Subject: Small humanoid robot for stage and classroom

Hello,

We supply galleries, theatres and colleges with small figures that act out data sent from a computer. Our customers now ask for a small servo-driven humanoid robot. We expect to sell 2,000 a year.

It needs 17 driven axes in the body, from neck to feet, and a head on top that pans and tilts. It must stand on either foot alone, fold its knees to at least 130°, and raise its arms sideways from hanging to 150°. The head must look 150° to either side. The hands only gesture; they carry nothing.

To fit our showcases it may stand 450 mm tall and 200 mm wide across hanging arms. Ready to run it may weigh 1.6 kg, so that an operator can lift it off stage with one hand.

It works without a cable for eight minutes of steady movement, and the battery is changed without tools. The supply is 11.1 V nominal. It must also run from our bench supplies, whose leads end in XT30 plugs. Movements arrive over a serial line, and three analogue inputs are for our customers' own sensors. One switch must cut every drive.

It is used indoors, in dry rooms, often on polished floors that it must not scratch. Colleges repair their own robots, so a dead servo has to come out with small hand tools.

We can pay 950 dollars a robot ex works, with tooling spread over the first two years. The firm that will build it has a sheet-metal shop, a moulding room, mills, lathes and printers, and regular suppliers of castings, extrusions, gears, rubber, springs and circuit boards.

Please tell us what you would build.

Regards

---

**What one standing foot asks of a servo**

Standing on one foot sets the drives. I expect the robot to weigh 1.39 kg. The standing shin, ankle and foot take about 0.21 kg of that, so the knee carries 1.18 kg, or 11.6 N. A standard 6 V hobby servo stalls at 0.4 N m. If half of that can be held, it bears the load only 17 mm from the knee's axis. A 0.98 N m digital servo for 9 to 12 V holds about 0.5 N m, which allows 43 mm. I take that one for all 17 body axes.

A stronger servo loses on mass. Nineteen servos already weigh 19 x 45.5 = 865 g, and 15 g more on each body servo would bring the robot to 1.65 kg.

The other axes, from estimated link masses:

- Hip roll: 1.1 kg at 27 mm, 0.29 N m.
- Hip pitch: 10.9 N, so the body may lean 46 mm from the axis.
- Ankle pitch: 12.7 N, so balance must stay within 39 mm of the axis.
- Ankle roll: 12.8 N at the sole's outer edge, 37.5 mm out, 0.48 N m.
- Shoulder, both axes: under 0.12 N m, even with each arm link's mass at its far end.
- Elbow: under 0.05 N m.
- Neck and pan are vertical and only accelerate the head. Tilt moves a light hood, under 0.01 N m. Standard servos do for pan and tilt.

**The servo case is the bone**

A skeleton with its own bearings would repeat what the servo case already gives, and would add mass. So each limb servo is screwed by its four case screws to 1 mm 5052 sheet, and the next link grips it.

Hanging a leg on the output alone would put its bending into a plain bush. A fork therefore holds the servo on both faces: on the 6 mm output spline, and on a 6 mm pivot on the bottom cover. Fourteen joints have such forks. Neck and shoulder pitch hang on the output alone, because their loads are small.

A stiff one-piece fork could not pass over the 5.9 mm pivot. The fork is split into an idler cheek, a drive cheek and a base. Each end of the base is a wedge with 15° flanks. The cheek screws pull the socket's floor on to the wedge's tip, and the flanks carry the torque. The screws run free through the first 1.5 mm, so that they do not split that tip, and then cut 4 mm of thread.

**Legs that pass each other**

Crossing the hip axes with a hub like the shoulder's would hang each leg on an output alone. There is height to spare, so I put two forks on one cross-shaped base, with roll and pitch 42 mm apart. The same cross serves the ankle.

The hip roll axes are 43 mm apart. With the pitch forks centred on them, the inner horn screws of the two legs would overlap by 4.4 mm. Moved 3 mm outboard, they pass with 1.6 mm between them.

In the shin, a flat plate and a slotted frame box in the knee and ankle servos. The soles are 102 x 55 mm and set outward, which leaves 8 mm between them. A 1 mm EPDM pad under each covers the screw heads and protects the floor.

**Looking over its shoulder**

One servo turns 180°, or 90° to either side. The brief wants 150°. The neck and pan axes are therefore coaxial, and together give 180° to either side. The pan servo stands on its head, with a moulded plug on its output. The plug sits in a cup on the neck servo, and two cross screws release the whole head.

**A torso round its hip servos**

Chest plate and back frame stand 31 mm apart, the height of a servo case, and hold the hip servos between them. The 22 mm between those servos is the battery bay.

Steady movement draws 17 x 0.25 + 0.25 = 4.5 A. Eight minutes need 0.6 Ah. Nine AAA NiMH cells would hold enough, but they stand about 45 mm tall in a bay of 30.5 mm, and lying down, in two lengths, they would reach 89 mm back and stick out behind the controller. A three-cell 850 mAh lithium pack, 20 x 60 x 30 mm, fits and leaves 2 mm for swelling. It slides into an ABS holder whose floor ends in a thumb latch.

With every servo stalled the robot draws 17 x 1.2 + 1 = 21.4 A. The pack's protection board is rated for 25 A. A 15 A fuse passes that peak as a pulse and opens on a shorted lead.

The controller sits on the back under a clear cover. It has 19 servo outputs at pack voltage and two at 6 V. Its toggle feeds the logic, and only the logic can hold the power transistor on, so one switch stops every drive. The cover is polycarbonate and its base ABS, which shrink differently. One locating peg therefore enters a round hole and the other, 73 mm away, a slot.

Beside the leg servos' pins, the board's lower edge has 8.6 mm left. The serial socket takes 7 mm of it and is reached from below. The sensors' socket has five poles, for 5 V, ground and the three inputs. It is 9.5 mm wide and would not fit there, so it stands beside the toggle, where 14.5 mm are free. Its plug goes in with the cover off, and the lead leaves through the cover's lower slot, which has 5.7 mm free beside the leg leads.

**Tools chosen by count**

The price decides the processes. A robot has 28 cheeks, or 56,000 a year, so these are moulded in PA6-GF30 instead of milled. The bases, spacers, guides and housings are moulded too.

Sheet 1 mm thick is too thin for an M2 thread. Drawn collars lengthen it to 1.8 mm. That sorts the sheet parts:

- **With collars, two or more a robot:** stamped. One servo bracket serves six places. The back frame is stamped too, since its collars and half-sheared pegs stand too close together for a turret.
- **With collars, one a robot:** turret punched and folded.
- **Without collars:** laser cut, and folded where needed.

**Leads, assembly and repair**

Three-core leads run outside the limbs, through 12 guides on the idler cheeks, with a loop at each joint. The head's leads have slack for half a turn either way.

Each limb servo is first screwed to its sheet part. The torso is built on the back frame, whose pegs locate the neck deck, shoulder brackets and battery tray. Each leg is built from the foot up. At each fork the idler cheek goes on the pivot first, then the drive cheek on the spline with the servo at neutral. Legs and arms are hung next, then the controller is fitted and the leads are plugged in, and the battery goes in last. A dead limb servo comes out by its fork's screws and four case screws; in the shin, two frame screws come out as well. To free its lead, the controller's cover and the guides on the way come off. For a servo in the torso, both hips' drive cheeks, both side frames and the chest plate come off too; for a shoulder servo, so do its arm and the controller.

**Check against the brief**

- Axes: met, 17 in the body and two in the head.
- Height: met, 15 + 42 + 54.5 + 59 + 42 + 66.5 + 70.2 + 43 = 392 mm, of 450 allowed.
- Width: met, 173 mm over the arm brackets, of 200.
- Mass: met by estimate, 1.39 of 1.6 kg.
- Knee: met, 150° for 130°. Arms sideways: met, 170° for 150°. Head: met, 180° to either side for 150°.
- Standing on one foot: to be tested. Leaning forward, the knee holds about 0.43 N m of its 0.5. With the thigh level and the weight over the hip it would need 11.6 N x 59 mm = 0.68 N m, so a deep one-legged crouch is ruled out. Trials must show that knee and ankle servos hold their loads without overheating; otherwise the poses must keep the weight nearer to their axes.
- Eight minutes: 0.85 Ah x 0.9 / 4.5 A = 10 minutes, to be tested.
- 11.1 V: met, by three cells of 3.7 V.
- Bench supplies: open. Their XT30 plug fits the pack's socket, but they must give 4.5 A steadily and up to 21.4 A at a stall. I still need their current rating; with weaker ones, the controller must limit how many servos move at once.
- Serial line and three analogue inputs: met, by two sockets on the controller.
- Battery change without tools: met, by latch and plug.
- One switch: met. The servos have no brakes, so the robot sags when it is used.
- Floors: missed. It stands on rubber alone, but if it sags or falls, aluminium edges can touch the floor and scratch it. Before release, the edges that land must get rubber or soft moulded caps, which the model still lacks; trial falls have to show which ones, and the caps will use up some of the 0.21 kg still in hand.
- Servo repair: met, with small screwdrivers and hex keys.
- Volume: the processes are chosen for 2,000 a year.
- Price: not costed. Bought servos, shared brackets, moulded forks and dies only where counts or close features call for them serve it. Parts, work and tooling, the last spread over 4,000 robots, have yet to be summed against the 950 dollars.

Weak spots I accept: shoulder pitch stops at 150°, so the hands do not reach behind the head. From a crouch, some leg movements need the knee opened or the other leg moved aside first. 
Two more points stay open. A full pack gives 12.6 V, 5% over the top of the servos' range, 12 V. Their maker must allow this, or charging must stop at 4.0 V a cell and the running time be worked out again. The wedge flanks fit line to line, so they depend on good moulds: the first mouldings must seat without play, or the moulds be corrected.

design.py (build123d, millimetres) builds the pieces and their assembly, and ends with product, the parts list, where each made piece names the folder of its shop programs. Its other words: bodies: what moves as one, the first standing still; joins: how the copies of a body hold; joints: a tree, each at 0 in the pose drawn; flexible: thin and springy; cables: drawn only; order: each copy with the way it comes from, and how far; show: about six seconds of the product at work; yearly: how many are made in a year; spec: the ratings, loads, sizes and flows of such a product; drives: what moves each axis; tools: tool points with their payload; balances: it walks, flies, swims or balances. Part 1 of 3:

FILE: design.py
"""19 hobby servos in aluminium brackets and moulded forks."""
from collections import defaultdict
from math import atan2, cos, degrees, radians, sin, tan

from build123d import *


# ---------------------------------------------------------------- sizes
# Sheet and mouldings
T = 1.0  # frames and brackets; the inside radius of every bend is one thickness
T_HEAVY = 1.5  # soles, head brackets, hood
RELIEF = 1.0
LEAD_IN = 0.4
DRAFT = 1.0
WALL = 1.5
M2, M2_CLEAR, M3, M3_CLEAR = 2.0, 2.2, 3.0, 3.4
PILOT = 1.6  # for 2 mm tapping screws
COLLAR_H = {M2: 0.8, M3: 1.3}  # all that the metal of a tapped hole gives: threads in sheet are 0.9 diameters long
SINK_D = 4.5  # for ISO 10642 M2
PEG_D, PEG_HOLE, HALF_SHEAR = 2.0, 2.1, 0.5  # locating pegs, moulded or half sheared from sheet

# Body servo KRS-788HV: origin on the output axis at the bottom cover, +x toward the far end
SERVO_L, SERVO_W, SERVO_H = 41.0, 21.0, 31.0
HALF = SERVO_W / 2
FAR = SERVO_L - HALF
MID = (FAR - HALF) / 2
SEAMS = (3.0, 23.0)  # between bottom cover, middle case and gear case
BOSS_D, BOSS_H, GEAR_BOSS_D, GEAR_BOSS_X = 18.0, 3.0, 12.0, 13.0
BOSS_PLAY = 0.3  # of the holes in sheet that locate them
CASE_PITCH_X, CASE_PITCH_Y, CASE_CLEAR = 34.0, 15.0, 1.9
CASE_HOLES = [(MID + i * CASE_PITCH_X / 2, j * CASE_PITCH_Y / 2) for i in (-1, 1) for j in (-1, 1)]
PIVOT_D, PIVOT_L, PIVOT_CLEAR = 6.0, 5.9, 7.0
SPLINE_D, SPLINE_ROOT, SPLINE_TEETH, SPLINE_L = 6.0, 5.4, 25, 3.0
SPLINE_GRIP = 0.02  # a hub is so much tighter than the spline: it is pushed on by thumb, and has no backlash
SHOULDER_Z = SERVO_H + BOSS_H + 0.5  # where a hub bears on the output
HUB_L = SPLINE_L + 0.2
HORN_PILOT, SEAT_D = 2.1, 7.6
OUTLET_Z = 5.0
BOOT = [(8.0, 5.0, 0.7), (6.2, 3.8, 1.5)]  # the two steps of the lead's grommet: width, height, how far proud
PANEL, PANEL_X = (9.0, 13.0, 0.3), 24.2  # a sunk field in the gear case's top

# Fork: origin in the middle of the joint, +z toward the output, the base toward -x
FORK_MID = 16.0  # above the servo's bottom cover
CHEEK_IN, CHEEK_OUT, CHEEK_R = 19.0, 22.5, 8.0
HUB_D, IDLER_HUB_D, IDLER_HUB_Z, IDLER_BORE = 11.0, 10.0, 17.3, 6.2
HUB_Z = SHOULDER_Z - FORK_MID
SEAT_Z = HUB_Z + HUB_L
BASE_AT, BASE_T, BASE_W, BASE_HALF = 21.0, 5.0, 14.0, 14.0
REACH = BASE_AT + BASE_T / 2
NOSE_L, NOSE_W, NOSE_T, NOSE_FLANK = 2.0, 9.9, 2.8, 15.0  # a wedge whose tip bears the cheek screws' pull, and whose flanks fit their socket and carry the torque
NOSE_GAP = 0.2  # stays open at its shoulders, so that the tip always seats
FOOT_Z = BASE_HALF + 2.5  # where the cheek screws bear
CHEEK_SCREW_Y, CHEEK_PILOT_L = 2.8, 6.2
BASE_PILOT, NOSE_BORE_D, NOSE_BORE_L = 1.7, 2.1, 1.5  # the screws pass free through the nose's thin tip, so that they do not split it
WINDOW_W, BRACE_X, BRACE_W, BRACE_ANGLE = 10.4, -9.8, 1.6, 50.0
SPARE_Y = 6.0  # the two unused pilot holes beside a cheek's hub
BASE_POCKET = (13.2, 10.6, 1.5)
BASE_HOLES = [(i * 4.2, j * 2.9) for i in (-1, 1) for j in (-1, 1)]
CROSS_WINDOW = (10.0, 12.0)
ARM_SPACER_T, KNEE_SPACER_T = 1.5, 3.5
SPACER_SLOT, SPACER_SLOT_PITCH = (2.4, 10.0), 8.8  # coring
BASE_PEG_H = 1.0  # a fork base's four pegs stand in the ends of the outer slots
GUIDE_Y, GUIDE_H, GUIDE_ROOF = 5.5, 4.7, 1.3
GUIDE_PAD_D, GUIDE_PAD_H = 3.6, 0.8  # on the idler cheek, under each post

# Servo bracket, in the servo's frame
BRACKET_GAP, BRACKET_RIM, BRACKET_WALL_X, BRACKET_H = 0.2, 4.0, 19.0, 29.0
BRACKET_END, BRACKET_SEAM = FAR + 0.5 + T, 0.4  # the tabs stand off the servo, and meet under the spacer

# Links: x to the robot's left, y to its back, z up
HIP_X, LEG_OFFSET = 21.5, 3.0  # upright, the inner horn screws of the two legs pass each other by 1.6
CROSS = 2 * BASE_AT
THIGH = BRACKET_END + KNEE_SPACER_T + REACH
UPPER_ARM = BRACKET_END + ARM_SPACER_T + REACH
SHIN_GAP = 13.5
SHIN = HALF + SHIN_GAP + FAR
SHIN_OFFSET = FAR - HALF
SHIN_WEB_Z, SHIN_WEB_H = -HALF - SHIN_GAP / 2, 15.0
SHIN_SLOT, SHIN_SLOT_PITCH = (19.0, 1.8), 4.0
SHIN_HOOK = 4.5  # the frame reaches so far past the middle of the ankle servo's gear boss
SHIN_SCREWS = [(-26.2, SHIN_WEB_Z + k * 4.0) for k in (-1, 1)]
ANKLE_H, SOLE_PAD_T = 14.0, 1.0
ANKLE_Z = ANKLE_H + SOLE_PAD_T
SOLE_L, SOLE_W, SOLE_RIM, SOLE_TOE, SOLE_Y = 102.0, 55.0, 6.0, 4.0, 1.0
SOLE_FLAT = SOLE_W / 2 - 2 * T_HEAVY
SOLE_SCREWS = [(i * 22.2, j * 9.0) for i in (-1, 1) for j in (-1, 1)]
FOOT_HOLE_D = 11.0
HAND_W, HAND_ROOT, PALM_L, PALM_ANGLE, FINGER_L, FINGER_ANGLE = 22.0, 4.0, 18.5, 12.0, 11.0, 56.0
THUMB_L, THUMB_FROM, THUMB_TO = 17.5, 6.0, 20.0
HAND_Z = BRACKET_END + ARM_SPACER_T + BASE_T / 2

# Torso: origin between the hip roll axes, midway between chest plate and back frame
DEPTH = SERVO_H / 2
CHEST_BOTTOM, WAIST_W, WAIST_Z, CHEST_W, ARMPIT_Z, CHEST_TOP = -11.5, 32.5, 17.0, 44.0, 43.0, 76.5
NOTCH_W, NOTCH_Z, SHELF_ROOT, SHELF_TIP, SHELF_L = 22.0, 65.0, 24.0, 15.0, 10.0
SHOULDER_AT, SHOULDER_SERVO_X, SHOULDER_HUB = 66.0, 13.2, 3.8
SHOULDER_X = SHOULDER_SERVO_X + SHOULDER_Z + SHOULDER_HUB + REACH
SIDE_X, SIDE_STRIP, SIDE_OPEN, LOOP_TOP = 45.0, 39.0, 12.0, 89.0
SIDE_SCREWS = [(41.5, 48.5), (41.5, 73.0)]
BRACKET_SCREWS = [(SHOULDER_SERVO_X + 3.5, z) for z in (53.5, 63.0)]
SPARE_HOLES = [(0, 7.0), (0, 13.0), *[(s * 35.5, z) for s in (-1, 1) for z in (64.0, 70.0)]]
BRACKET_PEGS = [(SHOULDER_SERVO_X + 4.4, z) for z in (47.5, 58.3)]
TRAY_W, TRAY_Z, TRAY_H, TRAY_SCREW, TRAY_PEG = 21.6, -12.0, 8.0, (7.5, -7.0), (0, -6.7)
DECK_Z, DECK_WING, DECK_SCREW, DECK_PEG = 31.0, 22.5, (14.5, 37.0), (19.8, 37.0)
NECK_Y = -5.0

# The battery slides in from the back, between the hip servos
BATTERY_L, BATTERY_W, BATTERY_H, BATTERY_R = 60.0, 20.0, 30.0, 3.0  # a 3S 850 mAh LiPo pack; the bay is 2 mm wider, for the cells to swell
BATTERY_PLAY = 0.5
WINDOW_X = HIP_X - HALF + 0.5  # the back frame's cut edges stand back from the hip servos' cases, so that the pack touches only plastic
HOLDER_Y, HOLDER_Z, HOLDER_DRAFT = 0.1 - DEPTH, TRAY_Z + TRAY_H, 0.5
HOOK_H, HOOK_RAMP, THUMB_TAB = 2.0, 5.0, 3.0
BATTERY_AT = (0, HOLDER_Y + WALL + BATTERY_L / 2, HOLDER_Z + WALL)

# Head servo HS-422: origin on the output axis at the bottom cover
HS_L, HS_W, HS_H, HS_BOSS_D, HS_BOSS_H, HS_TEETH = 40.0, 20.0, 36.5, 13.0, 2.0, 24
HS_MID = (HS_L - HS_W) / 2
TAB_Z, TAB_T, TAB_L, TAB_W = 26.5, 2.5, 54.0, 18.0
TAB_HOLES = [(HS_MID + i * 24.0, j * 5.0) for i in (-1, 1) for j in (-1, 1)]
HS_SHOULDER = HS_H + HS_BOSS_H + 0.3
HORN_D, HORN_TOP, HORN_PCD = 21.0, 42.5, 14.0
HEAD_SIDE, HEAD_BACK, HEAD_JOIN_Z = 12.0, -4.0, 18.5  # the bracket's side and back plates, and its joining holes
NECK_HORN_D, NECK_HORN_H, PLUG_D, PLUG_L, CROSS_SCREW_Z = 19.6, 10.5, 15.6, 9.2, 3.0
CROSS_SCREW_R = NECK_HORN_D / 2 - 0.1  # the heads lie flush, to pass the shoulder servos' screws
HORN_KEY = (2.0, 1.0)  # width and height of the key that lines up the cross holes
HOOD_W, HOOD_H, HOOD_HOLE = 25.0, 43.0, 8.0
BUSH_D, BUSH_BORE, BUSH_CHAMFER, BUSH_FLANGE_D, BUSH_FLANGE_T, HOOD_PLAY = 6.0, 3.2, 0.3, 9.0, 0.8, 0.5
HOOD_IDLER = HEAD_BACK - T_HEAVY - HOOD_PLAY
BUSH_L = HOOD_PLAY + T_HEAVY + 0.2
NECK_Z = DECK_Z + T + SHOULDER_Z
PAN_Z = HUB_L + PLUG_L + HS_SHOULDER  # the pan servo's bottom cover above the neck's shoulder
TILT_Z = PAN_Z - HEAD_BACK + 2 * T_HEAVY + HEAD_SIDE

# Controller and its housing: origin on the back frame, +z out of the back, +y up
PACK_Z, PACK_W, PACK_H, PACK_DEPTH, COVER_DEPTH = 57.5, 68.0, 42.0, 20.0, 22.0
PACK_SCREWS, PACK_PEGS = [(i * 28.0, j * 12.0) for i in (-1, 1) for j in (-1, 1)], [(i * 28.0, 0.0) for i in (-1, 1)]
COVER_SCREWS, COVER_PEGS, EAR_H = [(i * 36.5, -11.0) for i in (-1, 1)], [(i * 36.5, -6.5) for i in (-1, 1)], 7.0
COVER_SLOT = 0.6  # the holes of the cover's far ear are so much longer than wide, since cover and base shrink differently
FLOOR_GAP, FLOOR_GAP_TOP = 19.2, 8.5  # the base's floor is open round the neck servo and the frame's screw heads
BOARD_L, BOARD_W, BOARD_T, BOARD_R, BOARD_Z = 50.0, 38.0, 1.6, 1.5, 12.0
BOARD_TOP = BOARD_Z + BOARD_T
BOARD_HOLES = [(-22.0, 15.5), (22.0, 15.5), (-22.0, -8.0), (22.0, 0.0)]  # the lower two lie above the sockets
PIN, PIN_PITCH, PIN_HOLE, BANK_Y, HEADER_H, PLUG_H, PLUG_FIN = 0.64, 2.54, 1.0, 14.9, 2.5, 14.0, 1.4  # 0.1 inch servo headers, and J plugs with a fin on the signal side
HEAD_PIN, HEAD_PITCH, HEAD_HOLE, HEAD_SOCKET, HEAD_PLUG_TOP = 0.5, 2.0, 0.8, (4.5, 7.9, 6.0), 8.0  # JST PH, three poles
LEG_COLUMNS, ARM_COLUMNS = 11, 4
# The servo headers: x of the middle, lower or upper edge of the board, columns. J5 and J6 are the head's 6 V sockets
HEADERS = {"J2": (-2.4, -1, LEG_COLUMNS), "J3": (-11.6, 1, ARM_COLUMNS), "J4": (11.6, 1, ARM_COLUMNS), "J5": (-3.0, 1, 1), "J6": (3.0, 1, 1)}
HEAD_HEADERS = ("J5", "J6")
# AMASS XT30PW socket and XT30U plug: origin in the middle of the mouth on the board's top, at its lower edge
POWER_X, POWER_PITCH, POWER_PIN, POWER_BODY, POWER_NOSE, POWER_GRIP = 18.4, 5.0, 2.0, (9.9, 9.0, 5.2), (8.3, 5.5, 3.8), 12.0
POWER_LEGS = [(i * x, y, d) for i in (-1, 1) for x, y, d in ((POWER_PITCH / 2, 13.1, 1.9), (5.5, 3.1, 1.0))]  # contacts and holding tabs: x, y, hole
SERIAL_X, SERIAL_W = -20.7, 7.0  # JST GH, three poles
SIGNAL_PITCH, SIGNAL_DEPTH, SIGNAL_H, SENSOR_AT = 1.25, 4.25, 4.05, (-18.5, 2.0)  # the GH series, and the place of the sensors' five poles
SWITCH_X, SWITCH_BODY, SWITCH_BUSH, SWITCH_LEVER = -4.0, (13.0, 7.0, 10.5), (6.0, 8.5), 9.0  # miniature toggle that stands on the board
SWITCH_PINS, SWITCH_HOLE = (0.0, 4.7), 1.6
WELL = (24.0, 15.0, 10.0)  # in the cover's roof: it guards the lever
WIRE, POWER_WIRE = 1.1, 2.8
GRIP = 0.03

POSE = {
    "neck": 0, "pan": 18.5, "tilt": 68.5,
    "left shoulder pitch": 13.5, "left shoulder roll": 101.5, "left elbow": 8,
    "left hip roll": -2, "left hip pitch": 76.5, "left knee": 124, "left ankle pitch": 54.5, "left ankle roll": 6.5,
    "right shoulder pitch": -25, "right shoulder roll": 81.5, "right elbow": 11,
    "right hip roll": 16.5, "right knee": 99,
}
# The controller's limits. A servo is commanded through 180 degrees; its stop lugs lie beyond, by more than the half tooth that a hub is trimmed by
TRAVEL = {
    "neck": (-90, 90), "pan": (-90, 90), "tilt": (0, 125), "shoulder roll": (0, 170), "elbow": (-110, 70),
    "hip roll": (-15, 80), "hip pitch": (-70, 110), "knee": (-20, 150), "ankle pitch": (-70, 90),
    "shoulder pitch": (-30, 150),  # with the servo at neutral, the hub goes on four teeth forward of the hanging arm
    "ankle roll": (-20, 45),  # at -20 the cheeks are about to meet the foot's servo
}

UP = (Align.CENTER, Align.CENTER, Align.MIN)
DOWN = (Align.CENTER, Align.CENTER, Align.MAX)


# ---------------------------------------------------------------- features
def across_x(x):
    """A sketch plane in (y, z); it extrudes toward +x."""
    return Plane.YZ.offset(x)


def across_y(y):
    """A sketch plane in (x, z); it extrudes toward -y."""
    return Plane.XZ.offset(-y)


def from_above(z):
    """A sketch plane in (x, -y); it extrudes toward -z."""
    return Plane((0, 0, z), x_dir=(1, 0, 0), z_dir=(0, 0, -1))


def drafted(face, height, angle=DRAFT):
    """A prism on a face in the XY plane that narrows by the draft."""
    prism = Solid.extrude(face, (0, 0, height))
    return prism.draft(prism.faces().sort_by(Axis.Z)[1:-1], Plane.XY, angle)


def extrude_down(drawn, z, depth, mode=Mode.ADD):
    """Extrudes a sketch in (x, -y) downward from z, narrowing by the draft."""
    add([from_above(z) * drafted(face, depth) for face in drawn.sketch.faces()], mode=mode)


def outline(*corners):
    """A face through the corners (x, y) or (x, y, radius)."""
    if sum(a[0] * b[1] - a[1] * b[0] for a, b in zip(corners, (*corners[1:], corners[0]))) < 0:
        corners = corners[::-1]
    face = Face(Wire.make_polygon([c[:2] for c in corners]))
    for x, y, *radius in corners:
        if radius:
            face = face.fillet_2d(radius[0], [face.vertices().sort_by_distance((x, y, 0))[0]])
    return face


def both_sides(*corners):
    """The corners, and then their mirror images about x = 0."""
    return [*corners, *[(-x, *rest) for x, *rest in reversed(corners)]]


def bend(a, b, start, end, t=T):
    """Adds a bend about the line a-b, from the direction start round to the direction end."""
    a, b, start, end = Vector(a), Vector(b), Vector(start), Vector(end)
    section = Face(Wire.make_polygon([a + start * t, b + start * t, b + start * 2 * t, a + start * 2 * t]))
    revolve(section, Axis(a, start.cross(end)), start.get_angle(end))


def holes(points, d):
    """Cuts round holes in the open sketch."""
    with Locations(*points):
        Circle(d / 2, mode=Mode.SUBTRACT)


def collars(plane, points, d=M2, t=T):
    """Adds the collars of tapped holes to a sheet's face."""
    ring = Face(Wire.make_circle((d + t) / 2), [Wire.make_circle(d / 2)])
    add([plane.location * Pos(point) * Solid.extrude(ring, (0, 0, COLLAR_H[d])) for point in points])


def inward(y):
    """A sketch plane in (x, z) on the inside of a wall at y, for holes that are symmetric about x = 0; it extrudes toward y = 0."""
    return Plane((0, y, 0), x_dir=(y, 0, 0), z_dir=(0, -y, 0))


def pegs(z, points, height, d=PEG_D):
    """Adds moulded locating pegs to a face at z, each with its lead-in. A negative height points them down."""
    with Locations(*[Pos(x, y, z) * Rot(0 if height > 0 else 180, 0, 0) for x, y in points]):
        Cylinder(d / 2, abs(height) - LEAD_IN, align=UP)
        with Locations((0, 0, abs(height) - LEAD_IN)):
            Cone(d / 2, d / 2 - 0.3, LEAD_IN, align=UP)


def spline(teeth, grip=0.0):
    """The serration of a servo output."""
    radii = ((SPLINE_D - grip) / 2, (SPLINE_ROOT - grip) / 2)
    return outline(*[(radii[k % 2] * cos(radians(180 * k / teeth)), radii[k % 2] * sin(radians(180 * k / teeth))) for k in range(2 * teeth)])


def spline_socket(z, teeth=SPLINE_TEETH):
    """Cuts a hub's serration upward from z, with its lead-in."""
    add(Pos(0, 0, z) * Solid.extrude(spline(teeth, SPLINE_GRIP), (0, 0, HUB_L)), mode=Mode.SUBTRACT)
    with Locations((0, 0, z)):
        Cone(SPLINE_D / 2 + LEAD_IN / 2, SPLINE_ROOT / 2 - 0.1, LEAD_IN, align=UP, mode=Mode.SUBTRACT)


# ---------------------------------------------------------------- bought parts
def make_screw(d, length, head_d, head_h, point=0.0, flange=0.0, socket=False):
    """A pan or button head screw. A tapping screw has a point."""
    tip = (0.1 * d, point) if point else (0.38 * d, 0.12 * d)
    with BuildPart() as screw:
        with BuildSketch(Plane.XZ):
            with BuildLine():
                Polyline((0.3 * head_d, head_h), (0, head_h), (0, -length), (tip[0], -length), (d / 2, tip[1] - length), (d / 2, 0), (head_d / 2, 0),
                         (head_d / 2, 0.45 * head_h))
                RadiusArc((head_d / 2, 0.45 * head_h), (0.3 * head_d, head_h), -0.3 * head_d)
            make_face()
        revolve(axis=Axis.Z)
        if flange:
            Cylinder(flange / 2, 0.5, align=UP)
        with BuildSketch(from_above(head_h)):
            if socket:
                RegularPolygon(d / 3, 6, major_radius=False)
            else:
                Rectangle(0.5 * head_d, 0.14 * head_d)
                Rectangle(0.14 * head_d, 0.5 * head_d)
        extrude(amount=0.6 * head_h, mode=Mode.SUBTRACT)
    return screw.part


def make_m2_screw(length):
    return make_screw(M2, length, 4.0, 1.6)


def make_countersunk_screw(length):
    with BuildPart() as screw:
        with BuildSketch(Plane.XZ):
            add(outline((0, 0), (SINK_D / 2, 0), (M2 / 2, (M2 - SINK_D) / 2), (M2 / 2, 0.24 - length), (0.76, -length), (0, -length)))
        revolve(axis=Axis.Z)
        with BuildSketch(from_above(0)):
            RegularPolygon(0.65, 6, major_radius=False)
        extrude(amount=0.8, mode=Mode.SUBTRACT)
    return screw.part


def make_tapping_screw(d, length):
    return make_screw(d, length, 1.9 * d, 0.83 * d, point=0.8 * d)


def output_room(shoulder):
    """Cuts the room in which a servo's output turns."""
    with Locations((0, 0, shoulder - 8.05)):
        Cylinder(7.05, 3.1, align=UP, mode=Mode.SUBTRACT)
        Cylinder(4.03, 9, align=UP, mode=Mode.SUBTRACT)


def lead_outlet(x):
    """Cuts the mouth of a servo's grommet."""
    with Locations((x, 0, OUTLET_Z)):
        Box(3.2, 4 * WIRE, 2 * WIRE, mode=Mode.SUBTRACT)


def make_servo_case(pivot=True):
    """With pivot, the bottom cover carries the idler's journal; the plain cover lets the lead out at either end."""
    with BuildPart() as case:
        with Locations((MID, 0)):
            Box(SERVO_L, SERVO_W, SERVO_H, align=UP)
        fillet(case.edges(), 1)
        with BuildSketch(*[Plane.XY.offset(z) for z in SEAMS]):
            with Locations((MID, 0)):
                Rectangle(SERVO_L + 2, SERVO_W + 2)
                RectangleRounded(SERVO_L - 0.4, SERVO_W - 0.4, 0.8, mode=Mode.SUBTRACT)
        extrude(amount=0.3, mode=Mode.SUBTRACT)
        with Locations((0, 0, SERVO_H)):
            Cylinder(BOSS_D / 2, BOSS_H - 1, align=UP)
            with Locations((0, 0, BOSS_H - 1)):
                Cone(BOSS_D / 2, BOSS_D / 2 - 1.5, 1, align=UP)
            with Locations((GEAR_BOSS_X, 0)):
                Cylinder(GEAR_BOSS_D / 2, BOSS_H - 1.2, align=UP)
        with BuildSketch(from_above(SERVO_H)):
            with Locations((PANEL_X, 0)):
                RectangleRounded(*PANEL[:2], 2)
        extrude(amount=PANEL[2], mode=Mode.SUBTRACT)
        output_room(SHOULDER_Z)
        with Locations(*CASE_HOLES):
            Cylinder(CASE_CLEAR / 2, SEAMS[1], align=UP, mode=Mode.SUBTRACT)
            Cylinder(0.65, SERVO_H - 1.2, align=UP, mode=Mode.SUBTRACT)
        if pivot:
            for width, height, proud in BOOT:
                with BuildSketch(across_x(0.5 - HALF)):
                    with Locations((0, OUTLET_Z)):
                        RectangleRounded(width, height, 0.8)
                extrude(amount=-proud - 0.5)
            Cylinder(PIVOT_D / 2, PIVOT_L, align=DOWN)
            chamfer(case.edges().group_by(Axis.Z)[0], 0.3)
            with Locations((0, 0, 2)):
                Cylinder(HORN_PILOT / 2, PIVOT_L + 2, align=DOWN, mode=Mode.SUBTRACT)
        else:
            lead_outlet(FAR)
        lead_outlet(-HALF)
    return case.part


def make_servo_output(shoulder=SHOULDER_Z, teeth=SPLINE_TEETH):
    with BuildPart() as output:
        with Locations((0, 0, shoulder - 8)):
            Cylinder(7, 3, align=UP)
            Cylinder(4, 8, align=UP)
        with BuildSketch(Plane.XY.offset(shoulder)):
            add(spline(teeth))
        extrude(amount=SPLINE_L)
        with Locations((0, 0, shoulder + SPLINE_L)):
            Cylinder(HORN_PILOT / 2, 8, align=DOWN, mode=Mode.SUBTRACT)
    return output.part


def make_head_servo_case():
    with BuildPart() as case:
        with BuildSketch(across_y(HS_W / 2)):
            add(outline((-HS_W / 2, 0), (HS_L - HS_W / 2, 0), (HS_L - HS_W / 2, HS_H - 4), (HS_L - HS_W / 2 - 6, HS_H), (-HS_W / 2, HS_H)))
        extrude(amount=HS_W)
        fillet(case.edges().filter_by(Axis.Z), 1)
        with BuildSketch(Plane.XY.offset(TAB_Z)):
            with Locations((HS_MID, 0)):
                RectangleRounded(TAB_L, TAB_W, 1.5)
            holes(TAB_HOLES, 4.2)
        extrude(amount=TAB_T)
        with Locations((HS_MID, 0, TAB_Z + TAB_T)):
            Box(TAB_L - 4, 1.5, 1.8, align=UP)
        with Locations((0, 0, HS_H)):
            Cylinder(HS_BOSS_D / 2, HS_BOSS_H, align=UP)
            with Locations((10, 0)):
                Cylinder(5, HS_BOSS_H / 2, align=UP)
        output_room(HS_SHOULDER)
        lead_outlet(-HS_W / 2)
    return case.part


def make_round_horn():
    with BuildPart() as horn:
        with Locations((0, 0, HS_SHOULDER)):
            Cylinder(4.5, HORN_TOP - HS_SHOULDER, align=UP)
        with BuildSketch(Plane.XY.offset(HORN_TOP)):
            Circle(HORN_D / 2)
            holes(PolarLocations(HORN_PCD / 2, 4).locations, PILOT)
        extrude(amount=-2.5)
        with Locations((0, 0, HS_SHOULDER + HUB_L)):
            Cylinder(SEAT_D / 2, 2, align=UP, mode=Mode.SUBTRACT)
        spline_socket(HS_SHOULDER, HS_TEETH)
    return horn.part


def make_battery():
    """Three pouch cells on edge between two guard plates, in a shrunk sleeve. Tabs and protection board lie at the rear end, where the lead leaves."""
    with BuildPart() as battery:
        with BuildSketch():
            RectangleRounded(BATTERY_W, BATTERY_L, BATTERY_R)
        extrude(amount=BATTERY_H)
        fillet(battery.edges().group_by(Axis.Z)[0] + battery.edges().group_by(Axis.Z)[-1], 0.5)
    return battery.part


def make_switch():
    """z = 0 is the board's top; the lever throws along x."""
    with BuildPart() as switch:
        Box(*SWITCH_BODY, align=UP)
        with Locations(*[(x, 0) for x in SWITCH_PINS]):
            Box(0.8, 1.2, 3, align=DOWN)
        with Locations((0, 0, SWITCH_BODY[2])):
            Cylinder(SWITCH_BUSH[0] / 2, SWITCH_BUSH[1], align=UP)
            with Locations((0, 0, SWITCH_BUSH[1])):
                Cone(1.3, 1.6, SWITCH_LEVER, align=UP)
    return switch.part


def power_section(width, height):
    """An XT30's outline, whose two cut corners are its key."""
    x, low, high = width / 2, (POWER_BODY[2] - height) / 2, (POWER_BODY[2] + height) / 2
    return outline((x, low), (x, high), (1.1 - x, high), (-x, high - 1.1), (-x, low + 1.1), (1.1 - x, low))


def power_contacts(y, d, length, mode=Mode.ADD):
    """Two round contacts, from y toward -y."""
    with Locations(*[Pos(s * POWER_PITCH / 2, y, POWER_BODY[2] / 2) * Rot(90, 0, 0) for s in (-1, 1)]):
        Cylinder(d / 2, length, align=UP, mode=mode)


def make_power_header():
    with BuildPart() as header:
        Box(*POWER_BODY, align=(Align.CENTER, Align.MIN, Align.MIN))
        with BuildSketch(across_y(POWER_NOSE[1] + 0.1)):
            add(power_section(POWER_NOSE[0] + 0.1, POWER_NOSE[2] + 0.1))
        extrude(amount=POWER_NOSE[1] + 0.1, mode=Mode.SUBTRACT)
        reach = max(y for _, y, _ in POWER_LEGS) + POWER_PIN / 2
        power_contacts(reach, POWER_PIN, reach - 1)
        for x, y, hole in POWER_LEGS:
            with Locations((x, y, POWER_BODY[2] / 2)):
                Cylinder(hole / 2 - 0.1, POWER_BODY[2] / 2 + 2.5, align=DOWN)
                if abs(x) > POWER_BODY[0] / 2:
                    Box(1.4, 2, POWER_BODY[2] / 2, align=DOWN)
    return header.part


def make_power_plug():
    with BuildPart() as plug:
        with BuildSketch(across_y(POWER_NOSE[1])):
            add(power_section(POWER_NOSE[0], POWER_NOSE[2]))
        extrude(amount=POWER_NOSE[1])
        with BuildSketch(across_y(0)):
            add(power_section(POWER_BODY[0], POWER_BODY[2]))
        extrude(amount=POWER_GRIP)
        power_contacts(POWER_NOSE[1], POWER_PIN - GRIP, POWER_NOSE[1] + 4, Mode.SUBTRACT)
        power_contacts(-4, POWER_WIRE + 0.2, POWER_GRIP, Mode.SUBTRACT)
    return plug.part


def make_servo_header(columns):
    with BuildPart() as header:
        Box(columns * PIN_PITCH, 3 * PIN_PITCH, HEADER_H, align=UP)
        with BuildSketch(Plane.XY.offset(-3)):
            with GridLocations(PIN_PITCH, PIN_PITCH, columns, 3):
                Rectangle(PIN, PIN)
        extrude(amount=3 + HEADER_H + 6)
    return header.part


def make_servo_plug():
    """The fin is its key: with the plug the wrong way round, it lands on the board base's wall."""
    with BuildPart() as plug:
        Box(PIN_PITCH - 0.1, 3 * PIN_PITCH, PLUG_H, align=UP)
        chamfer(plug.edges().filter_by(Axis.Z).group_by(Axis.X)[-1], 0.5)
        with Locations((0.05 - PIN_PITCH / 2, -1.5 * PIN_PITCH)):
            Box(0.7, PLUG_FIN, 8, align=(Align.MIN, Align.MAX, Align.MIN))
        with GridLocations(1, PIN_PITCH, 1, 3):
            Box(PIN - GRIP, PIN - GRIP, PLUG_H, align=UP, mode=Mode.SUBTRACT)
            with Locations((0, 0, PLUG_H)):
                Box(WIRE + 0.4, WIRE + 0.4, PLUG_H / 2, align=DOWN, mode=Mode.SUBTRACT)
    return plug.part


def make_head_header():
    """A shroud with a slot for the plug's key."""
    width, length, height = HEAD_SOCKET
    with BuildPart() as header:
        Box(*HEAD_SOCKET, align=UP)
        with Locations((0, 0, 1.5)):
            Box(width - 1.2, length - 1.2, height, align=UP, mode=Mode.SUBTRACT)
            with Locations((width / 2, 0)):
                Box(2, 3.1, height, align=UP, mode=Mode.SUBTRACT)
        with Locations((0, 0, -3)):
            with GridLocations(1, HEAD_PITCH, 1, 3):
                Box(HEAD_PIN, HEAD_PIN, 2 + height, align=UP)
    return header.part


def make_signal_header(poles):
    """A shroud that is open on one side for the plug's latch; its mouth looks toward +z."""
    width = SERIAL_W + (poles - 3) * SIGNAL_PITCH
    with BuildPart() as header:
        Box(width, SIGNAL_DEPTH, SIGNAL_H, align=UP)
        with Locations((0, 0, 1)):
            Box(width - 1.2, SIGNAL_DEPTH - 1.2, SIGNAL_H, align=UP, mode=Mode.SUBTRACT)
        with Locations((0, SIGNAL_DEPTH / 2, 1)):
            Box(poles * SIGNAL_PITCH, 2, SIGNAL_H, align=UP, mode=Mode.SUBTRACT)
        with Locations((0, 0, 0.5)):
            with GridLocations(SIGNAL_PITCH, 1, poles, 1):
                Box(0.3, 0.3, SIGNAL_H - 1.2, align=UP)
    return header.part


def make_head_plug():
    """z = 0 is the board's top."""
    width, length, height = HEAD_SOCKET
    with BuildPart() as plug:
        with Locations((0, 0, 1.5)):
            Box(width - 1.3, length - 1.3, height - 1.5, align=UP)
            with Locations((width / 2 - 0.5, 0)):
                Box(1, 3, height - 1.5, align=UP)
        with Locations((0, 0, height)):
            Box(width, length, HEAD_PLUG_TOP - height, align=UP)
        with GridLocations(1, HEAD_PITCH, 1, 3):
            Box(HEAD_PIN - GRIP, HEAD_PIN - GRIP, HEAD_PLUG_TOP, align=UP, mode=Mode.SUBTRACT)
            with Locations((0, 0, HEAD_PLUG_TOP)):
                Box(WIRE + 0.3, WIRE + 0.3, 3, align=DOWN, mode=Mode.SUBTRACT)
    return plug.part


# ---------------------------------------------------------------- mouldings
def cheek_profile():
    """The inner face of a cheek, as (x, z) from its foot to its head."""
    toe = BASE_HALF - NOSE_L + NOSE_GAP
    return [(-REACH, toe), (BASE_T - REACH, toe), (BASE_T - REACH + 0.2, FOOT_Z), (-15.8, CHEEK_IN), (CHEEK_R + 1, CHEEK_IN)]


def wedge():
    """A nose's section across its thickness, as (from the middle, along the bar)."""
    slope = tan(radians(NOSE_FLANK))
    return both_sides((NOSE_T / 2 + NOSE_L * slope, BASE_HALF - NOSE_L), (NOSE_T / 2, BASE_HALF))


def make_cheek(drive):
    """One side of a fork: two rails, a cross brace and a hub. The drive cheek sits on the spline, the idler cheek on the pivot."""
    inner = cheek_profile()
    with BuildPart() as cheek:
        with BuildSketch(Plane.XY.offset(inner[0][1])):
            with BuildLine():
                Polyline((0, CHEEK_R), (-REACH, BASE_W / 2), (-REACH, -BASE_W / 2), (0, -CHEEK_R))
                ThreePointArc((0, -CHEEK_R), (CHEEK_R, 0), (0, CHEEK_R))
            make_face()
        extrude(amount=CHEEK_OUT - inner[0][1], taper=DRAFT)
        with BuildSketch(Plane.XZ):
            add(outline((-REACH - 1, inner[0][1]), *inner[1:], (CHEEK_R + 1, CHEEK_OUT + 1), (-16, CHEEK_OUT + 1), (-REACH - 1, FOOT_Z - 0.5)))
        extrude(amount=CHEEK_R + 1, both=True, mode=Mode.INTERSECT)
        with BuildSketch(mode=Mode.PRIVATE) as windows:
            add(outline((-REACH - 2, -WINDOW_W / 2), (-HUB_D / 2, -WINDOW_W / 2), (-HUB_D / 2, WINDOW_W / 2), (-REACH - 2, WINDOW_W / 2)))
            with Locations((BRACE_X, 0)):
                for way in (-1, 1):
                    Rectangle(20, BRACE_W, rotation=way * BRACE_ANGLE, mode=Mode.SUBTRACT)
                if not drive:
                    Polygon((-8, -9), (8, -9), (0, -0.1), align=None, mode=Mode.SUBTRACT)
                    Polygon((8, 9), (-8, 9), (0, 0.1), align=None, mode=Mode.SUBTRACT)
            fillet(windows.vertices(), 0.5)
        extrude_down(windows, CHEEK_OUT, CHEEK_OUT - FOOT_Z, Mode.SUBTRACT)
        with BuildSketch(Plane.XZ):
            add(outline(*[(x - BASE_AT, z) for x, z in wedge()]))
        extrude(amount=NOSE_W / 2 + 0.1, both=True, mode=Mode.SUBTRACT)
        with Locations((-BASE_AT, 0, BASE_HALF)):
            with Locations((0, -CHEEK_SCREW_Y), (0, CHEEK_SCREW_Y)):
                Cylinder(M2_CLEAR / 2, FOOT_Z - BASE_HALF, align=UP, mode=Mode.SUBTRACT)
        with Locations((0, 0, CHEEK_IN)):
            Cylinder((HUB_D if drive else IDLER_HUB_D) / 2 - 0.2, CHEEK_IN - (HUB_Z if drive else IDLER_HUB_Z), align=DOWN)
        posts = [] if drive else [(BRACE_X, s * GUIDE_Y, CHEEK_OUT) for s in (-1, 1)]
        for post in posts:
            with Locations(post):
                Cylinder(GUIDE_PAD_D / 2, GUIDE_PAD_H, align=UP)
        with Locations(*posts, *[(0, s * SPARE_Y, CHEEK_OUT) for s in (-1, 1)]):
            Cylinder(PILOT / 2, 2 * (CHEEK_OUT - CHEEK_IN), mode=Mode.SUBTRACT)
        with Locations((0, 0, SEAT_Z)):
            Cylinder(SEAT_D / 2, 2, align=UP, mode=Mode.SUBTRACT)
        if drive:
            spline_socket(HUB_Z)
        else:
            with Locations((0, 0, IDLER_HUB_Z)):
                Cylinder(IDLER_BORE / 2, SEAT_Z - IDLER_HUB_Z, align=UP, mode=Mode.SUBTRACT)
                Cone(IDLER_BORE / 2 + LEAD_IN, IDLER_BORE / 2, LEAD_IN, align=UP, mode=Mode.SUBTRACT)
    return cheek.part


def make_drive_cheek():
    return make_cheek(drive=True)


def make_idler_cheek():
    return make_cheek(drive=False)


def base_bar(place=Location()):
    """Adds a bar along x whose ends take two cheeks."""
    half = drafted(outline(*both_sides((BASE_HALF - NOSE_L, -BASE_W / 2), (BASE_HALF - NOSE_L, BASE_W / 2))), BASE_T / 2)
    noses = Solid.extrude(across_y(NOSE_W / 2) * outline(*both_sides(*[(x, z) for z, x in wedge()])), (0, -NOSE_W, 0))
    corners = noses.edges().filter_by(Axis.Z).group_by(Axis.X)
    add([place * half, place * Rot(180, 0, 0) * half])
    add(place * noses.chamfer(LEAD_IN, None, corners[0] + corners[-1]))


def base_pilots(place=Location()):
    """Cuts the four pilot holes of such a bar, each with its relief bore."""
    with Locations(*[place * Pos(i * BASE_HALF, j * CHEEK_SCREW_Y) * Rot(0, i * 90, 0) for i in (-1, 1) for j in (-1, 1)]):
        Cylinder(BASE_PILOT / 2, CHEEK_PILOT_L, align=DOWN, mode=Mode.SUBTRACT)
        Cylinder(NOSE_BORE_D / 2, NOSE_BORE_L, align=DOWN, mode=Mode.SUBTRACT)


def make_fork_base():
    with BuildPart() as base:
        base_bar()
        base_pilots()
        with BuildSketch(mode=Mode.PRIVATE) as cut:
            RectangleRounded(*BASE_POCKET[:2], 2)
        extrude_down(cut, BASE_T / 2, BASE_POCKET[2], Mode.SUBTRACT)
        with Locations(*BASE_HOLES):
            Cylinder(M2_CLEAR / 2, BASE_T, mode=Mode.SUBTRACT)
        corners = [(i * SPACER_SLOT_PITCH, j * (SPACER_SLOT[1] - SPACER_SLOT[0]) / 2) for i in (-1, 1) for j in (-1, 1)]
        pegs(-BASE_T / 2, corners, -BASE_PEG_H, SPACER_SLOT[0] - 0.1)
    return base.part


def make_shoulder_base():
    hub = -BASE_T / 2 - SHOULDER_HUB
    with BuildPart() as base:
        base_bar()
        base_pilots()
        with BuildSketch(mode=Mode.PRIVATE) as top:
            Circle(HUB_D / 2)
        extrude_down(top, -BASE_T / 2, SHOULDER_HUB)
        with BuildSketch(mode=Mode.PRIVATE) as cut:
            Circle(SEAT_D / 2 + 0.1)
        extrude_down(cut, BASE_T / 2, BASE_T / 2 - hub - HUB_L, Mode.SUBTRACT)
        with BuildSketch(mode=Mode.PRIVATE) as cut:
            RectangleRounded(*BASE_POCKET[:2], 2)
        extrude_down(cut, BASE_T / 2, BASE_POCKET[2], Mode.SUBTRACT)
        spline_socket(hub)
    return base.part


CROSS_BARS = [Pos(LEG_OFFSET, 0), Rot(0, 0, 90)]  # the pitch fork stands outboard of the roll fork, so that the legs pass each other


def make_cross_base():
    with BuildPart() as base:
        for bar in CROSS_BARS:
            base_bar(bar)
        for bar in CROSS_BARS:
            base_pilots(bar)
        with BuildSketch(mode=Mode.PRIVATE) as cut:
            with Locations((LEG_OFFSET / 2, 0)):
                RectangleRounded(*CROSS_WINDOW, 2)
        extrude_down(cut, BASE_T / 2, BASE_T, Mode.SUBTRACT)
    return base.part


def make_spacer(thickness):
    with BuildPart() as spacer:
        with BuildSketch():
            RectangleRounded(2 * (BASE_HALF - NOSE_L) - 1, BASE_W, 1.5)
        extrude(amount=thickness, taper=DRAFT)
        with BuildSketch(mode=Mode.PRIVATE) as cut:
            with GridLocations(SPACER_SLOT_PITCH, 1, 3, 1):
                RectangleRounded(*SPACER_SLOT, 1)
            with Locations(*BASE_HOLES):
                Circle((M2 + T) / 2 + 0.15)
        extrude_down(cut, thickness, thickness, Mode.SUBTRACT)
    return spacer.part


def make_arm_spacer():
    return make_spacer(ARM_SPACER_T)


def make_knee_spacer():
    return make_spacer(KNEE_SPACER_T)


def make_cable_guide():
    """A roof on two posts over the idler cheek; the origin lies on the cheek's pads, between the posts."""
    with BuildPart() as guide:
        with BuildSketch(Plane.XY.offset(GUIDE_H)):
            half = [(12, 4.5, 0.8), (12, 8, 1), (-5, 8, 1.5), (-7.5, 5, 1), (-13, 5, 1.5)]
            add(outline((6, 0, 2), *half, *[(x, -y, r) for x, y, r in reversed(half)]))
            holes([(-10, -2.2), (-10, 2.2)], 2)
        extrude(amount=GUIDE_ROOF)
        with BuildSketch(mode=Mode.PRIVATE) as top:
            with GridLocations(1, 2 * GUIDE_Y, 1, 2):
                RectangleRounded(7, 4.2, 1.5)
        extrude_down(top, GUIDE_H, GUIDE_H)
        with GridLocations(1, 2 * GUIDE_Y, 1, 2):
            Cylinder(M2_CLEAR / 2, GUIDE_H + GUIDE_ROOF, align=UP, mode=Mode.SUBTRACT)
    return guide.part


def cross_holes(z, d):
    with Locations(Pos(0, 0, z) * Rot(90, 0, 0)):
        Cylinder(d / 2, 2 * NECK_HORN_D, mode=Mode.SUBTRACT)


def cross_screws():
    return [Plane((0, s * CROSS_SCREW_R, HUB_L + CROSS_SCREW_Z), x_dir=(1, 0, 0), z_dir=(0, s, 0)).location for s in (-1, 1)]


def make_neck_horn(drilled=True):
    """A cup on the neck servo's spline, which takes the pan horn"""
    with BuildPart() as horn:
        with BuildSketch(mode=Mode.PRIVATE) as top:
            Circle(NECK_HORN_D / 2)
        extrude_down(top, NECK_HORN_H, NECK_HORN_H)
        with BuildSketch(mode=Mode.PRIVATE) as cut:
            Circle(PLUG_D / 2 + 0.1)
            with Locations((-PLUG_D / 2, 0)):
                Rectangle(2 * HORN_KEY[1], HORN_KEY[0], mode=Mode.SUBTRACT)
        extrude_down(cut, NECK_HORN_H, NECK_HORN_H - HUB_L, Mode.SUBTRACT)
        spline_socket(0)
        if drilled:
            cross_holes(HUB_L + CROSS_SCREW_Z, M2_CLEAR)
            with Locations(*cross_screws()):
                with Locations((0, 0, 0.2)):
                    Cone(M2_CLEAR / 2, SINK_D / 2 + 0.2, (SINK_D - M2_CLEAR) / 2 + 0.2, align=DOWN, mode=Mode.SUBTRACT)
    return horn.part


def make_pan_horn(drilled=True):
    """A plug on the pan servo's spline"""
    with BuildPart() as horn:
        tip = PLUG_D / 2 - PLUG_L * sin(radians(DRAFT))
        with BuildSketch(Plane.XZ):
            add(outline((0, 0), (PLUG_D / 2, 0), (tip, PLUG_L - LEAD_IN), (tip - LEAD_IN, PLUG_L), (0, PLUG_L)))
        revolve(axis=Axis.Z)
        with BuildSketch(mode=Mode.PRIVATE) as cut:
            Circle(SEAT_D / 2)
        extrude_down(cut, PLUG_L, PLUG_L - HUB_L, Mode.SUBTRACT)
        with BuildSketch(mode=Mode.PRIVATE) as keyway:
            with Locations((-PLUG_D / 2, 0)):
                Rectangle(2 * HORN_KEY[1] + 0.6, HORN_KEY[0] + 0.35)
        extrude_down(keyway, PLUG_L, PLUG_L, Mode.SUBTRACT)
        spline_socket(0, HS_TEETH)
        if drilled:
            cross_holes(PLUG_L - CROSS_SCREW_Z, M2)
    return horn.part


def make_battery_holder():
    """Floor, front wall and roof round the battery, in the torso's frame. It lies shut in between tray, chest plate, neck deck and hip servos.
    The floor runs out of the back as a latch, which a thumb presses down"""
    front, floor, rib = HOLDER_Y + WALL, HOLDER_Z + WALL, DEPTH - T - 0.1
    roof, eaves, hook = floor + BATTERY_H + BATTERY_PLAY, NECK_Y + FAR - 1, front + BATTERY_L + BATTERY_PLAY
    tip = hook + HOOK_RAMP + THUMB_TAB
    with BuildPart() as holder:
        section = outline((HOLDER_Y, HOLDER_Z, 0.6), (rib - 1.2, HOLDER_Z), (rib - 1.2, HOLDER_Z - 1.2), (rib, HOLDER_Z - 1.2), (rib, HOLDER_Z), (tip, HOLDER_Z, 0.5),
                          (tip, floor, 0.5), (hook + HOOK_RAMP, floor), (hook + 0.8, floor + HOOK_H), (hook, floor + HOOK_H), (hook, floor), (front, floor, 0.4),
                          (front, roof, 0.4), (eaves - 2, roof), (eaves, roof + 0.6), (eaves, roof + WALL), (HOLDER_Y, roof + WALL, 0.6))
        half = Plane.YZ * drafted(section, TRAY_W / 2, HOLDER_DRAFT)
        add([half, half.mirror(Plane.YZ)])
    return holder.part


def base_room(depth):
    """The inside of the board base, so deep from its rim."""
    x, y = PACK_W / 2 - WALL, PACK_H / 2 - WALL
    return from_above(PACK_DEPTH) * drafted(outline(*both_sides((x, -y, 1.8), (x, y, 1.8))), depth)


def plug_notches():
    """In the base's lower wall, for the battery's plug and the computer's."""
    with BuildPart() as notches:
        with BuildSketch(mode=Mode.PRIVATE) as cut:
            for x, width in ((POWER_X, POWER_BODY[0]), (SERIAL_X, SERIAL_W)):
                with Locations((x, PACK_H / 2 + 8)):
                    Rectangle(width + 1, 22)
        extrude_down(cut, PACK_DEPTH, PACK_DEPTH - BOARD_TOP + 0.3)
    return notches.part

def make_board_base():
    """A tray on the back frame, open in the middle for the neck servo. Its long walls locate the board and key the servo plugs."""
    notches, wall = plug_notches(), -PACK_H / 2
    with BuildPart() as base:
        with BuildSketch(mode=Mode.PRIVATE) as top:
            RectangleRounded(PACK_W, PACK_H, 3)
        extrude_down(top, PACK_DEPTH, PACK_DEPTH)
        for points, depth in ((COVER_SCREWS, EAR_H), (COVER_PEGS, WALL)):
            with BuildSketch(mode=Mode.PRIVATE) as top:
                with Locations(*[(x, -y) for x, y in points]):
                    RectangleRounded(6.4, 4.6 if depth == EAR_H else 7, 1.5)
            extrude_down(top, PACK_DEPTH, depth)
        add([base_room(PACK_DEPTH - WALL), notches], mode=Mode.SUBTRACT)
        with BuildSketch():
            add(outline(*both_sides((FLOOR_GAP, wall - 1), (FLOOR_GAP, FLOOR_GAP_TOP, 2))))
        extrude(amount=2 * WALL, mode=Mode.SUBTRACT)
        with BuildSketch():
            with Locations((0, wall)):
                Rectangle(SERVO_W + 1.4, 4 * WALL)
        extrude(amount=BOARD_TOP + 0.4, taper=DRAFT, mode=Mode.SUBTRACT)
        with BuildSketch(Plane.XY.offset(WALL)):
            with Locations(*BOARD_HOLES):
                Circle(2.3)
            with Locations(*[(s * (FLOOR_GAP + 1.5), wall + 3) for s in (-1, 1)]):  # ribs under the two sockets
                Rectangle(1.4, 4)
        extrude(amount=BOARD_Z - WALL, taper=DRAFT)
        for points, z, depth in ((BOARD_HOLES, BOARD_Z, BOARD_Z - WALL), (COVER_SCREWS, PACK_DEPTH, EAR_H)):
            with BuildSketch(mode=Mode.PRIVATE) as cut:
                with Locations(*[(x, -y) for x, y in points]):
                    Circle(PILOT / 2 + 0.04)
            extrude_down(cut, z, depth, Mode.SUBTRACT)
        with Locations(*PACK_SCREWS):
            Cylinder(M2_CLEAR / 2, WALL, align=UP, mode=Mode.SUBTRACT)
        pegs(0, PACK_PEGS, -T)
        pegs(PACK_DEPTH, COVER_PEGS, WALL)
    return base.part


def switch_well(wall=0.0):
    """The hollow in the cover's roof, or with wall what surrounds it."""
    with BuildPart() as well:
        with BuildSketch(mode=Mode.PRIVATE) as top:
            with Locations((SWITCH_X, 0)):
                RectangleRounded(WELL[0] + 2 * wall, WELL[1] + 2 * wall, 4 + wall)
        extrude_down(top, COVER_DEPTH, WELL[2] + wall)
        fillet(well.edges().group_by(Axis.Z)[0], 0.5 + wall)
    return well.part


def cover_room():
    """The inside of the cover and the four slots for the leads."""
    well = switch_well(WALL)
    with BuildPart() as room:
        with BuildSketch():
            RectangleRounded(PACK_W - 2 * WALL, PACK_H - 2 * WALL, 1.8)
        extrude(amount=COVER_DEPTH - WALL, taper=DRAFT)
        with BuildSketch():
            with Locations((0, BANK_Y)):
                Rectangle(PACK_W + 8, 5.5)
            with Locations((0, PACK_H / 2)):
                Rectangle(24, 8)
            with Locations((0, -PACK_H / 2)):
                Rectangle(44, 8)
        extrude(amount=COVER_DEPTH - WALL - 0.5, taper=DRAFT)
        add(well, mode=Mode.SUBTRACT)
    return room.part


def make_board_cover():
    """One peg locates it in a round hole; the other, in a slot, keeps it from turning."""
    room, well = cover_room(), switch_well()
    with BuildPart() as cover:
        with BuildSketch():
            RectangleRounded(PACK_W, PACK_H, 3)
        extrude(amount=COVER_DEPTH, taper=DRAFT)
        fillet(cover.edges().group_by(Axis.Z)[-1], 1.5)
        with BuildSketch():
            with Locations(*[(x, (y + peg) / 2) for (x, y), (_, peg) in zip(COVER_SCREWS, COVER_PEGS)]):
                RectangleRounded(7, 10.5, 1.5)
            for (near, far), d in ((COVER_SCREWS, M2_CLEAR), (COVER_PEGS, PEG_HOLE)):
                holes([near], d)
                with Locations(far):
                    SlotCenterToCenter(COVER_SLOT, d, mode=Mode.SUBTRACT)
        extrude(amount=WALL)
        add([room, well], mode=Mode.SUBTRACT)
        with Locations((SWITCH_X, 0, COVER_DEPTH - WELL[2])):
            Cylinder(SWITCH_BUSH[0] / 2 + 0.5, WALL, align=DOWN, mode=Mode.SUBTRACT)
    return cover.part


def make_sole_pad():
    """A sheet of pale rubber stuck under the sole, over its screws."""
    with BuildPart() as pad:
        with BuildSketch():
            RectangleRounded(SOLE_W - T_HEAVY, SOLE_L, 1)
        extrude(amount=SOLE_PAD_T)
    return pad.part


# ---------------------------------------------------------------- sheet metal
def make_servo_bracket(drawn=True):
    """Takes a servo by its case screws. Two tabs, folded from the side walls, close its end and take a fork base. With drawn, a piece has its collars."""
    side, end = HALF + BRACKET_GAP - T, BRACKET_END - 2 * T
    low, tapped = T + RELIEF, [(y, FORK_MID + z) for z, y in BASE_HOLES]
    with BuildPart() as bracket:
        with BuildSketch(Plane.XY.offset(-T)):
            add(outline((-HALF, side), (end, side), (end, -side), (-HALF, -side)))
            holes(CASE_HOLES, CASE_CLEAR)
            holes([(0, 0)], PIVOT_CLEAR)
        extrude(amount=T)
        with BuildSketch(across_y(side + 2 * T), across_y(-side - T)):
            add(outline((-HALF, T), (end, T), (end, BRACKET_H), (BRACKET_WALL_X, BRACKET_H, 0.5), (BRACKET_WALL_X, BRACKET_RIM, 0.5),
                        (-HALF, BRACKET_RIM, 0.5)))
        extrude(amount=T)
        for s in (-1, 1):
            bend((-HALF, s * side, T), (end, s * side, T), (0, 0, -1), (0, s, 0))
            bend((end, s * side, low), (end, s * side, BRACKET_H), (0, s, 0), (1, 0, 0))
            with BuildSketch(across_x(BRACKET_END - T)):
                add(outline((s * side, low), (s * BRACKET_SEAM / 2, low, 0.5), (s * BRACKET_SEAM / 2, BRACKET_H, 0.5), (s * side, BRACKET_H)))
                holes(tapped, M2)
            extrude(amount=T)
        if drawn:
            collars(across_x(BRACKET_END), tapped)
    return bracket.part


def frame_corners(top):
    """Half the outline of chest plate and back frame."""
    return [(WAIST_W, CHEST_BOTTOM, 2), (WAIST_W, WAIST_Z, 5), (CHEST_W, ARMPIT_Z, 2), (CHEST_W, CHEST_TOP, 0.5), *top]


def mirrored(points):
    return [(s * x, z) for x, z in points for s in (-1, 1)]


def make_chest_plate(drawn=True):
    """Its keyholes locate the hip servos."""
    fold = CHEST_TOP - 2 * T
    with BuildPart() as plate:
        with BuildSketch(across_y(-DEPTH)):
            add(outline(*both_sides(*frame_corners([(SHELF_ROOT + RELIEF, CHEST_TOP), (SHELF_ROOT + RELIEF, fold - RELIEF), (SHELF_ROOT, fold - RELIEF),
                                                    (SHELF_ROOT, fold),
                                                    (NOTCH_W / 2, fold), (NOTCH_W / 2, NOTCH_Z, 1)]))))
            holes(mirrored([(HIP_X, 0)]), BOSS_D + BOSS_PLAY)
            with Locations(*mirrored([(HIP_X, GEAR_BOSS_X / 2)])):
                SlotCenterToCenter(GEAR_BOSS_X, GEAR_BOSS_D + BOSS_PLAY, rotation=90, mode=Mode.SUBTRACT)
            holes(mirrored(SIDE_SCREWS), M2)
            holes(mirrored([TRAY_SCREW, BRACKET_SCREWS[0]]), M2_CLEAR)
            holes(SPARE_HOLES, M2_CLEAR)
        extrude(amount=T)
        root = -DEPTH - 2 * T
        for s in (-1, 1):
            bend((s * NOTCH_W / 2, root, fold), (s * SHELF_ROOT, root, fold), (0, 1, 0), (0, 0, 1))
        with BuildSketch(Plane.XY.offset(CHEST_TOP - T)):
            add(outline(*both_sides((NOTCH_W / 2, root - 3, 1), (NOTCH_W / 2, root), (SHELF_ROOT, root), (SHELF_ROOT, root - 2.5, 1),
                                    (SHELF_TIP, root - SHELF_L, 1))))
        extrude(amount=T)
        if drawn:
            collars(inward(-DEPTH), mirrored(SIDE_SCREWS))
    return plate.part


FRAME_PEGS = [*mirrored([*BRACKET_PEGS, DECK_PEG]), TRAY_PEG]


def make_back_frame(drawn=True):
    """Its pegs locate neck deck, shoulder brackets and tray. The battery and the neck servo pass through its window"""
    tapped = [*mirrored(SIDE_SCREWS), *[(x, PACK_Z + y) for x, y in PACK_SCREWS]]
    with BuildPart() as frame:
        with BuildSketch(across_y(DEPTH + T)):
            add(outline(*both_sides(*frame_corners([]))))
            add(outline(*both_sides((WINDOW_X, HOLDER_Z - 0.3, 0.5), (WINDOW_X, DECK_Z + T + SERVO_H + 0.4, 0.5))), mode=Mode.SUBTRACT)
            holes(mirrored([(HIP_X + y, x) for x, y in CASE_HOLES]), CASE_CLEAR)
            holes(mirrored([(HIP_X, 0)]), PIVOT_CLEAR)
            holes(mirrored([TRAY_SCREW, DECK_SCREW, *BRACKET_SCREWS]), M2_CLEAR)
            holes(tapped, M2)
            holes([(x, PACK_Z + y) for x, y in PACK_PEGS], PEG_HOLE)
        extrude(amount=T)
        if drawn:
            collars(inward(DEPTH), tapped)
            for y, mode in ((DEPTH, Mode.ADD), (DEPTH + T, Mode.SUBTRACT)):
                with BuildSketch(across_y(y)):
                    with Locations(*FRAME_PEGS):
                        Circle(PEG_D / 2)
                extrude(amount=HALF_SHEAR, mode=mode)
    return frame.part


def make_side_frame():
    """Ties chest plate and back frame round a shoulder servo, and carries the loop. x = 0 is its inner face."""
    inner, low = DEPTH + T, ARMPIT_Z + 1.5
    with BuildPart() as frame:
        with BuildSketch(Plane.YZ):
            add(outline(*both_sides((SIDE_OPEN - 1, CHEST_TOP - 0.5, 3), (SIDE_OPEN - 1, low, 1), (inner - T, low), (inner - T, LOOP_TOP, 2.5))))
            with Locations((0, LOOP_TOP - 6.5)):
                RectangleRounded(2 * SIDE_OPEN, 7, 1.5, mode=Mode.SUBTRACT)
        extrude(amount=T)
        for s in (-1, 1):
            bend((-T, s * (inner - T), low), (-T, s * (inner - T), CHEST_TOP), (1, 0, 0), (0, s, 0))
        with BuildSketch(across_y(inner + T), across_y(-inner)):
            add(outline((-T, low), (-T, CHEST_TOP), (SIDE_STRIP - SIDE_X, CHEST_TOP, 1), (SIDE_STRIP - SIDE_X, low, 1)))
            holes([(x - SIDE_X, z) for x, z in SIDE_SCREWS], M2_CLEAR)
        extrude(amount=T)
    return frame.part


def make_shoulder_bracket(drawn=True):
    """Under a shoulder servo's bottom cover, in that servo's frame. Its foot keeps the neck deck from tipping back"""
    edge = DEPTH - 2 * T
    screws, pilots = ([(SHOULDER_AT - z, x - SHOULDER_SERVO_X) for x, z in points] for points in (BRACKET_SCREWS, BRACKET_PEGS))
    start, stop, foot = -2.0, 22.0, SHOULDER_AT - DECK_Z - T - BRACKET_GAP
    with BuildPart() as bracket:
        with BuildSketch(Plane.XY.offset(-T)):
            half = [(-HALF, HALF, 1), (start, HALF, 1), (start, edge), (stop, edge), (stop, HALF, 1), (foot, HALF, 1)]
            add(outline(*half, *[(x, -y, *r) for x, y, *r in reversed(half)]))
            holes(CASE_HOLES, CASE_CLEAR)
        extrude(amount=T)
        for s in (-1, 1):
            bend((start, s * edge, T), (stop, s * edge, T), (0, 0, -1), (0, s, 0))
        with BuildSketch(across_y(DEPTH), across_y(T - DEPTH)):
            add(outline((start, T), (stop, T), (stop, 7, 1), (start, 7, 1)))
            holes(screws, M2)
            holes(pilots, PEG_HOLE)
        extrude(amount=T)
        if drawn:
            collars(across_y(DEPTH - T), screws)
            collars(across_y(T - DEPTH + COLLAR_H[M2]), screws)
    return bracket.part


def make_neck_deck(drawn=True):
    """Carries the neck servo; z = 0 is its underside"""
    fold = DEPTH - 2 * T
    with BuildPart() as deck:
        with BuildSketch():
            add(outline(*both_sides((DECK_WING, -DEPTH, 1), (DECK_WING, fold), (HALF + RELIEF, fold), (HALF + RELIEF, fold - RELIEF), (HALF, fold - RELIEF),
                                    (HALF, NECK_Y + FAR, 1))))
            holes([(y, NECK_Y + x) for x, y in CASE_HOLES], CASE_CLEAR)
        extrude(amount=T)
        for s in (-1, 1):
            bend((s * (HALF + RELIEF), fold, 2 * T), (s * DECK_WING, fold, 2 * T), (0, 0, -1), (0, 1, 0))
            with BuildSketch(across_y(DEPTH)):
                add(outline((s * (HALF + RELIEF), 2 * T), (s * DECK_WING, 2 * T), (s * DECK_WING, 9.5, 1), (s * (HALF + RELIEF), 9.5, 0.5)))
                holes([(s * DECK_SCREW[0], DECK_SCREW[1] - DECK_Z)], M2)
                holes([(s * DECK_PEG[0], DECK_PEG[1] - DECK_Z)], PEG_HOLE)
            extrude(amount=T)
        if drawn:
            collars(inward(DEPTH - T), mirrored([(DECK_SCREW[0], DECK_SCREW[1] - DECK_Z)]))
    return deck.part


def make_battery_tray(drawn=True):
    """Joins the lower edges of chest plate and back frame, and carries the battery holder; z = 0 is its underside"""
    fold, tapped = DEPTH - 2 * T, mirrored([(TRAY_SCREW[0], TRAY_SCREW[1] - TRAY_Z)])
    with BuildPart() as tray:
        Box(TRAY_W, 2 * fold, T, align=UP)
        for s in (-1, 1):
            bend((-TRAY_W / 2, s * fold, 2 * T), (TRAY_W / 2, s * fold, 2 * T), (0, 0, -1), (0, s, 0))
        with BuildSketch(across_y(DEPTH), across_y(T - DEPTH)):
            add(outline(*both_sides((TRAY_W / 2, 2 * T), (TRAY_W / 2, TRAY_H, 1))))
            holes(tapped, M2)
            holes([(TRAY_PEG[0], TRAY_PEG[1] - TRAY_Z)], PEG_HOLE)
        extrude(amount=T)
        if drawn:
            for s in (-1, 1):
                collars(inward(s * (DEPTH - T)), tapped)
    return tray.part


def shin_case_holes():
    return [*[(-x, y) for x, y in CASE_HOLES], *[(y - SHIN_OFFSET, x - SHIN) for x, y in CASE_HOLES]]
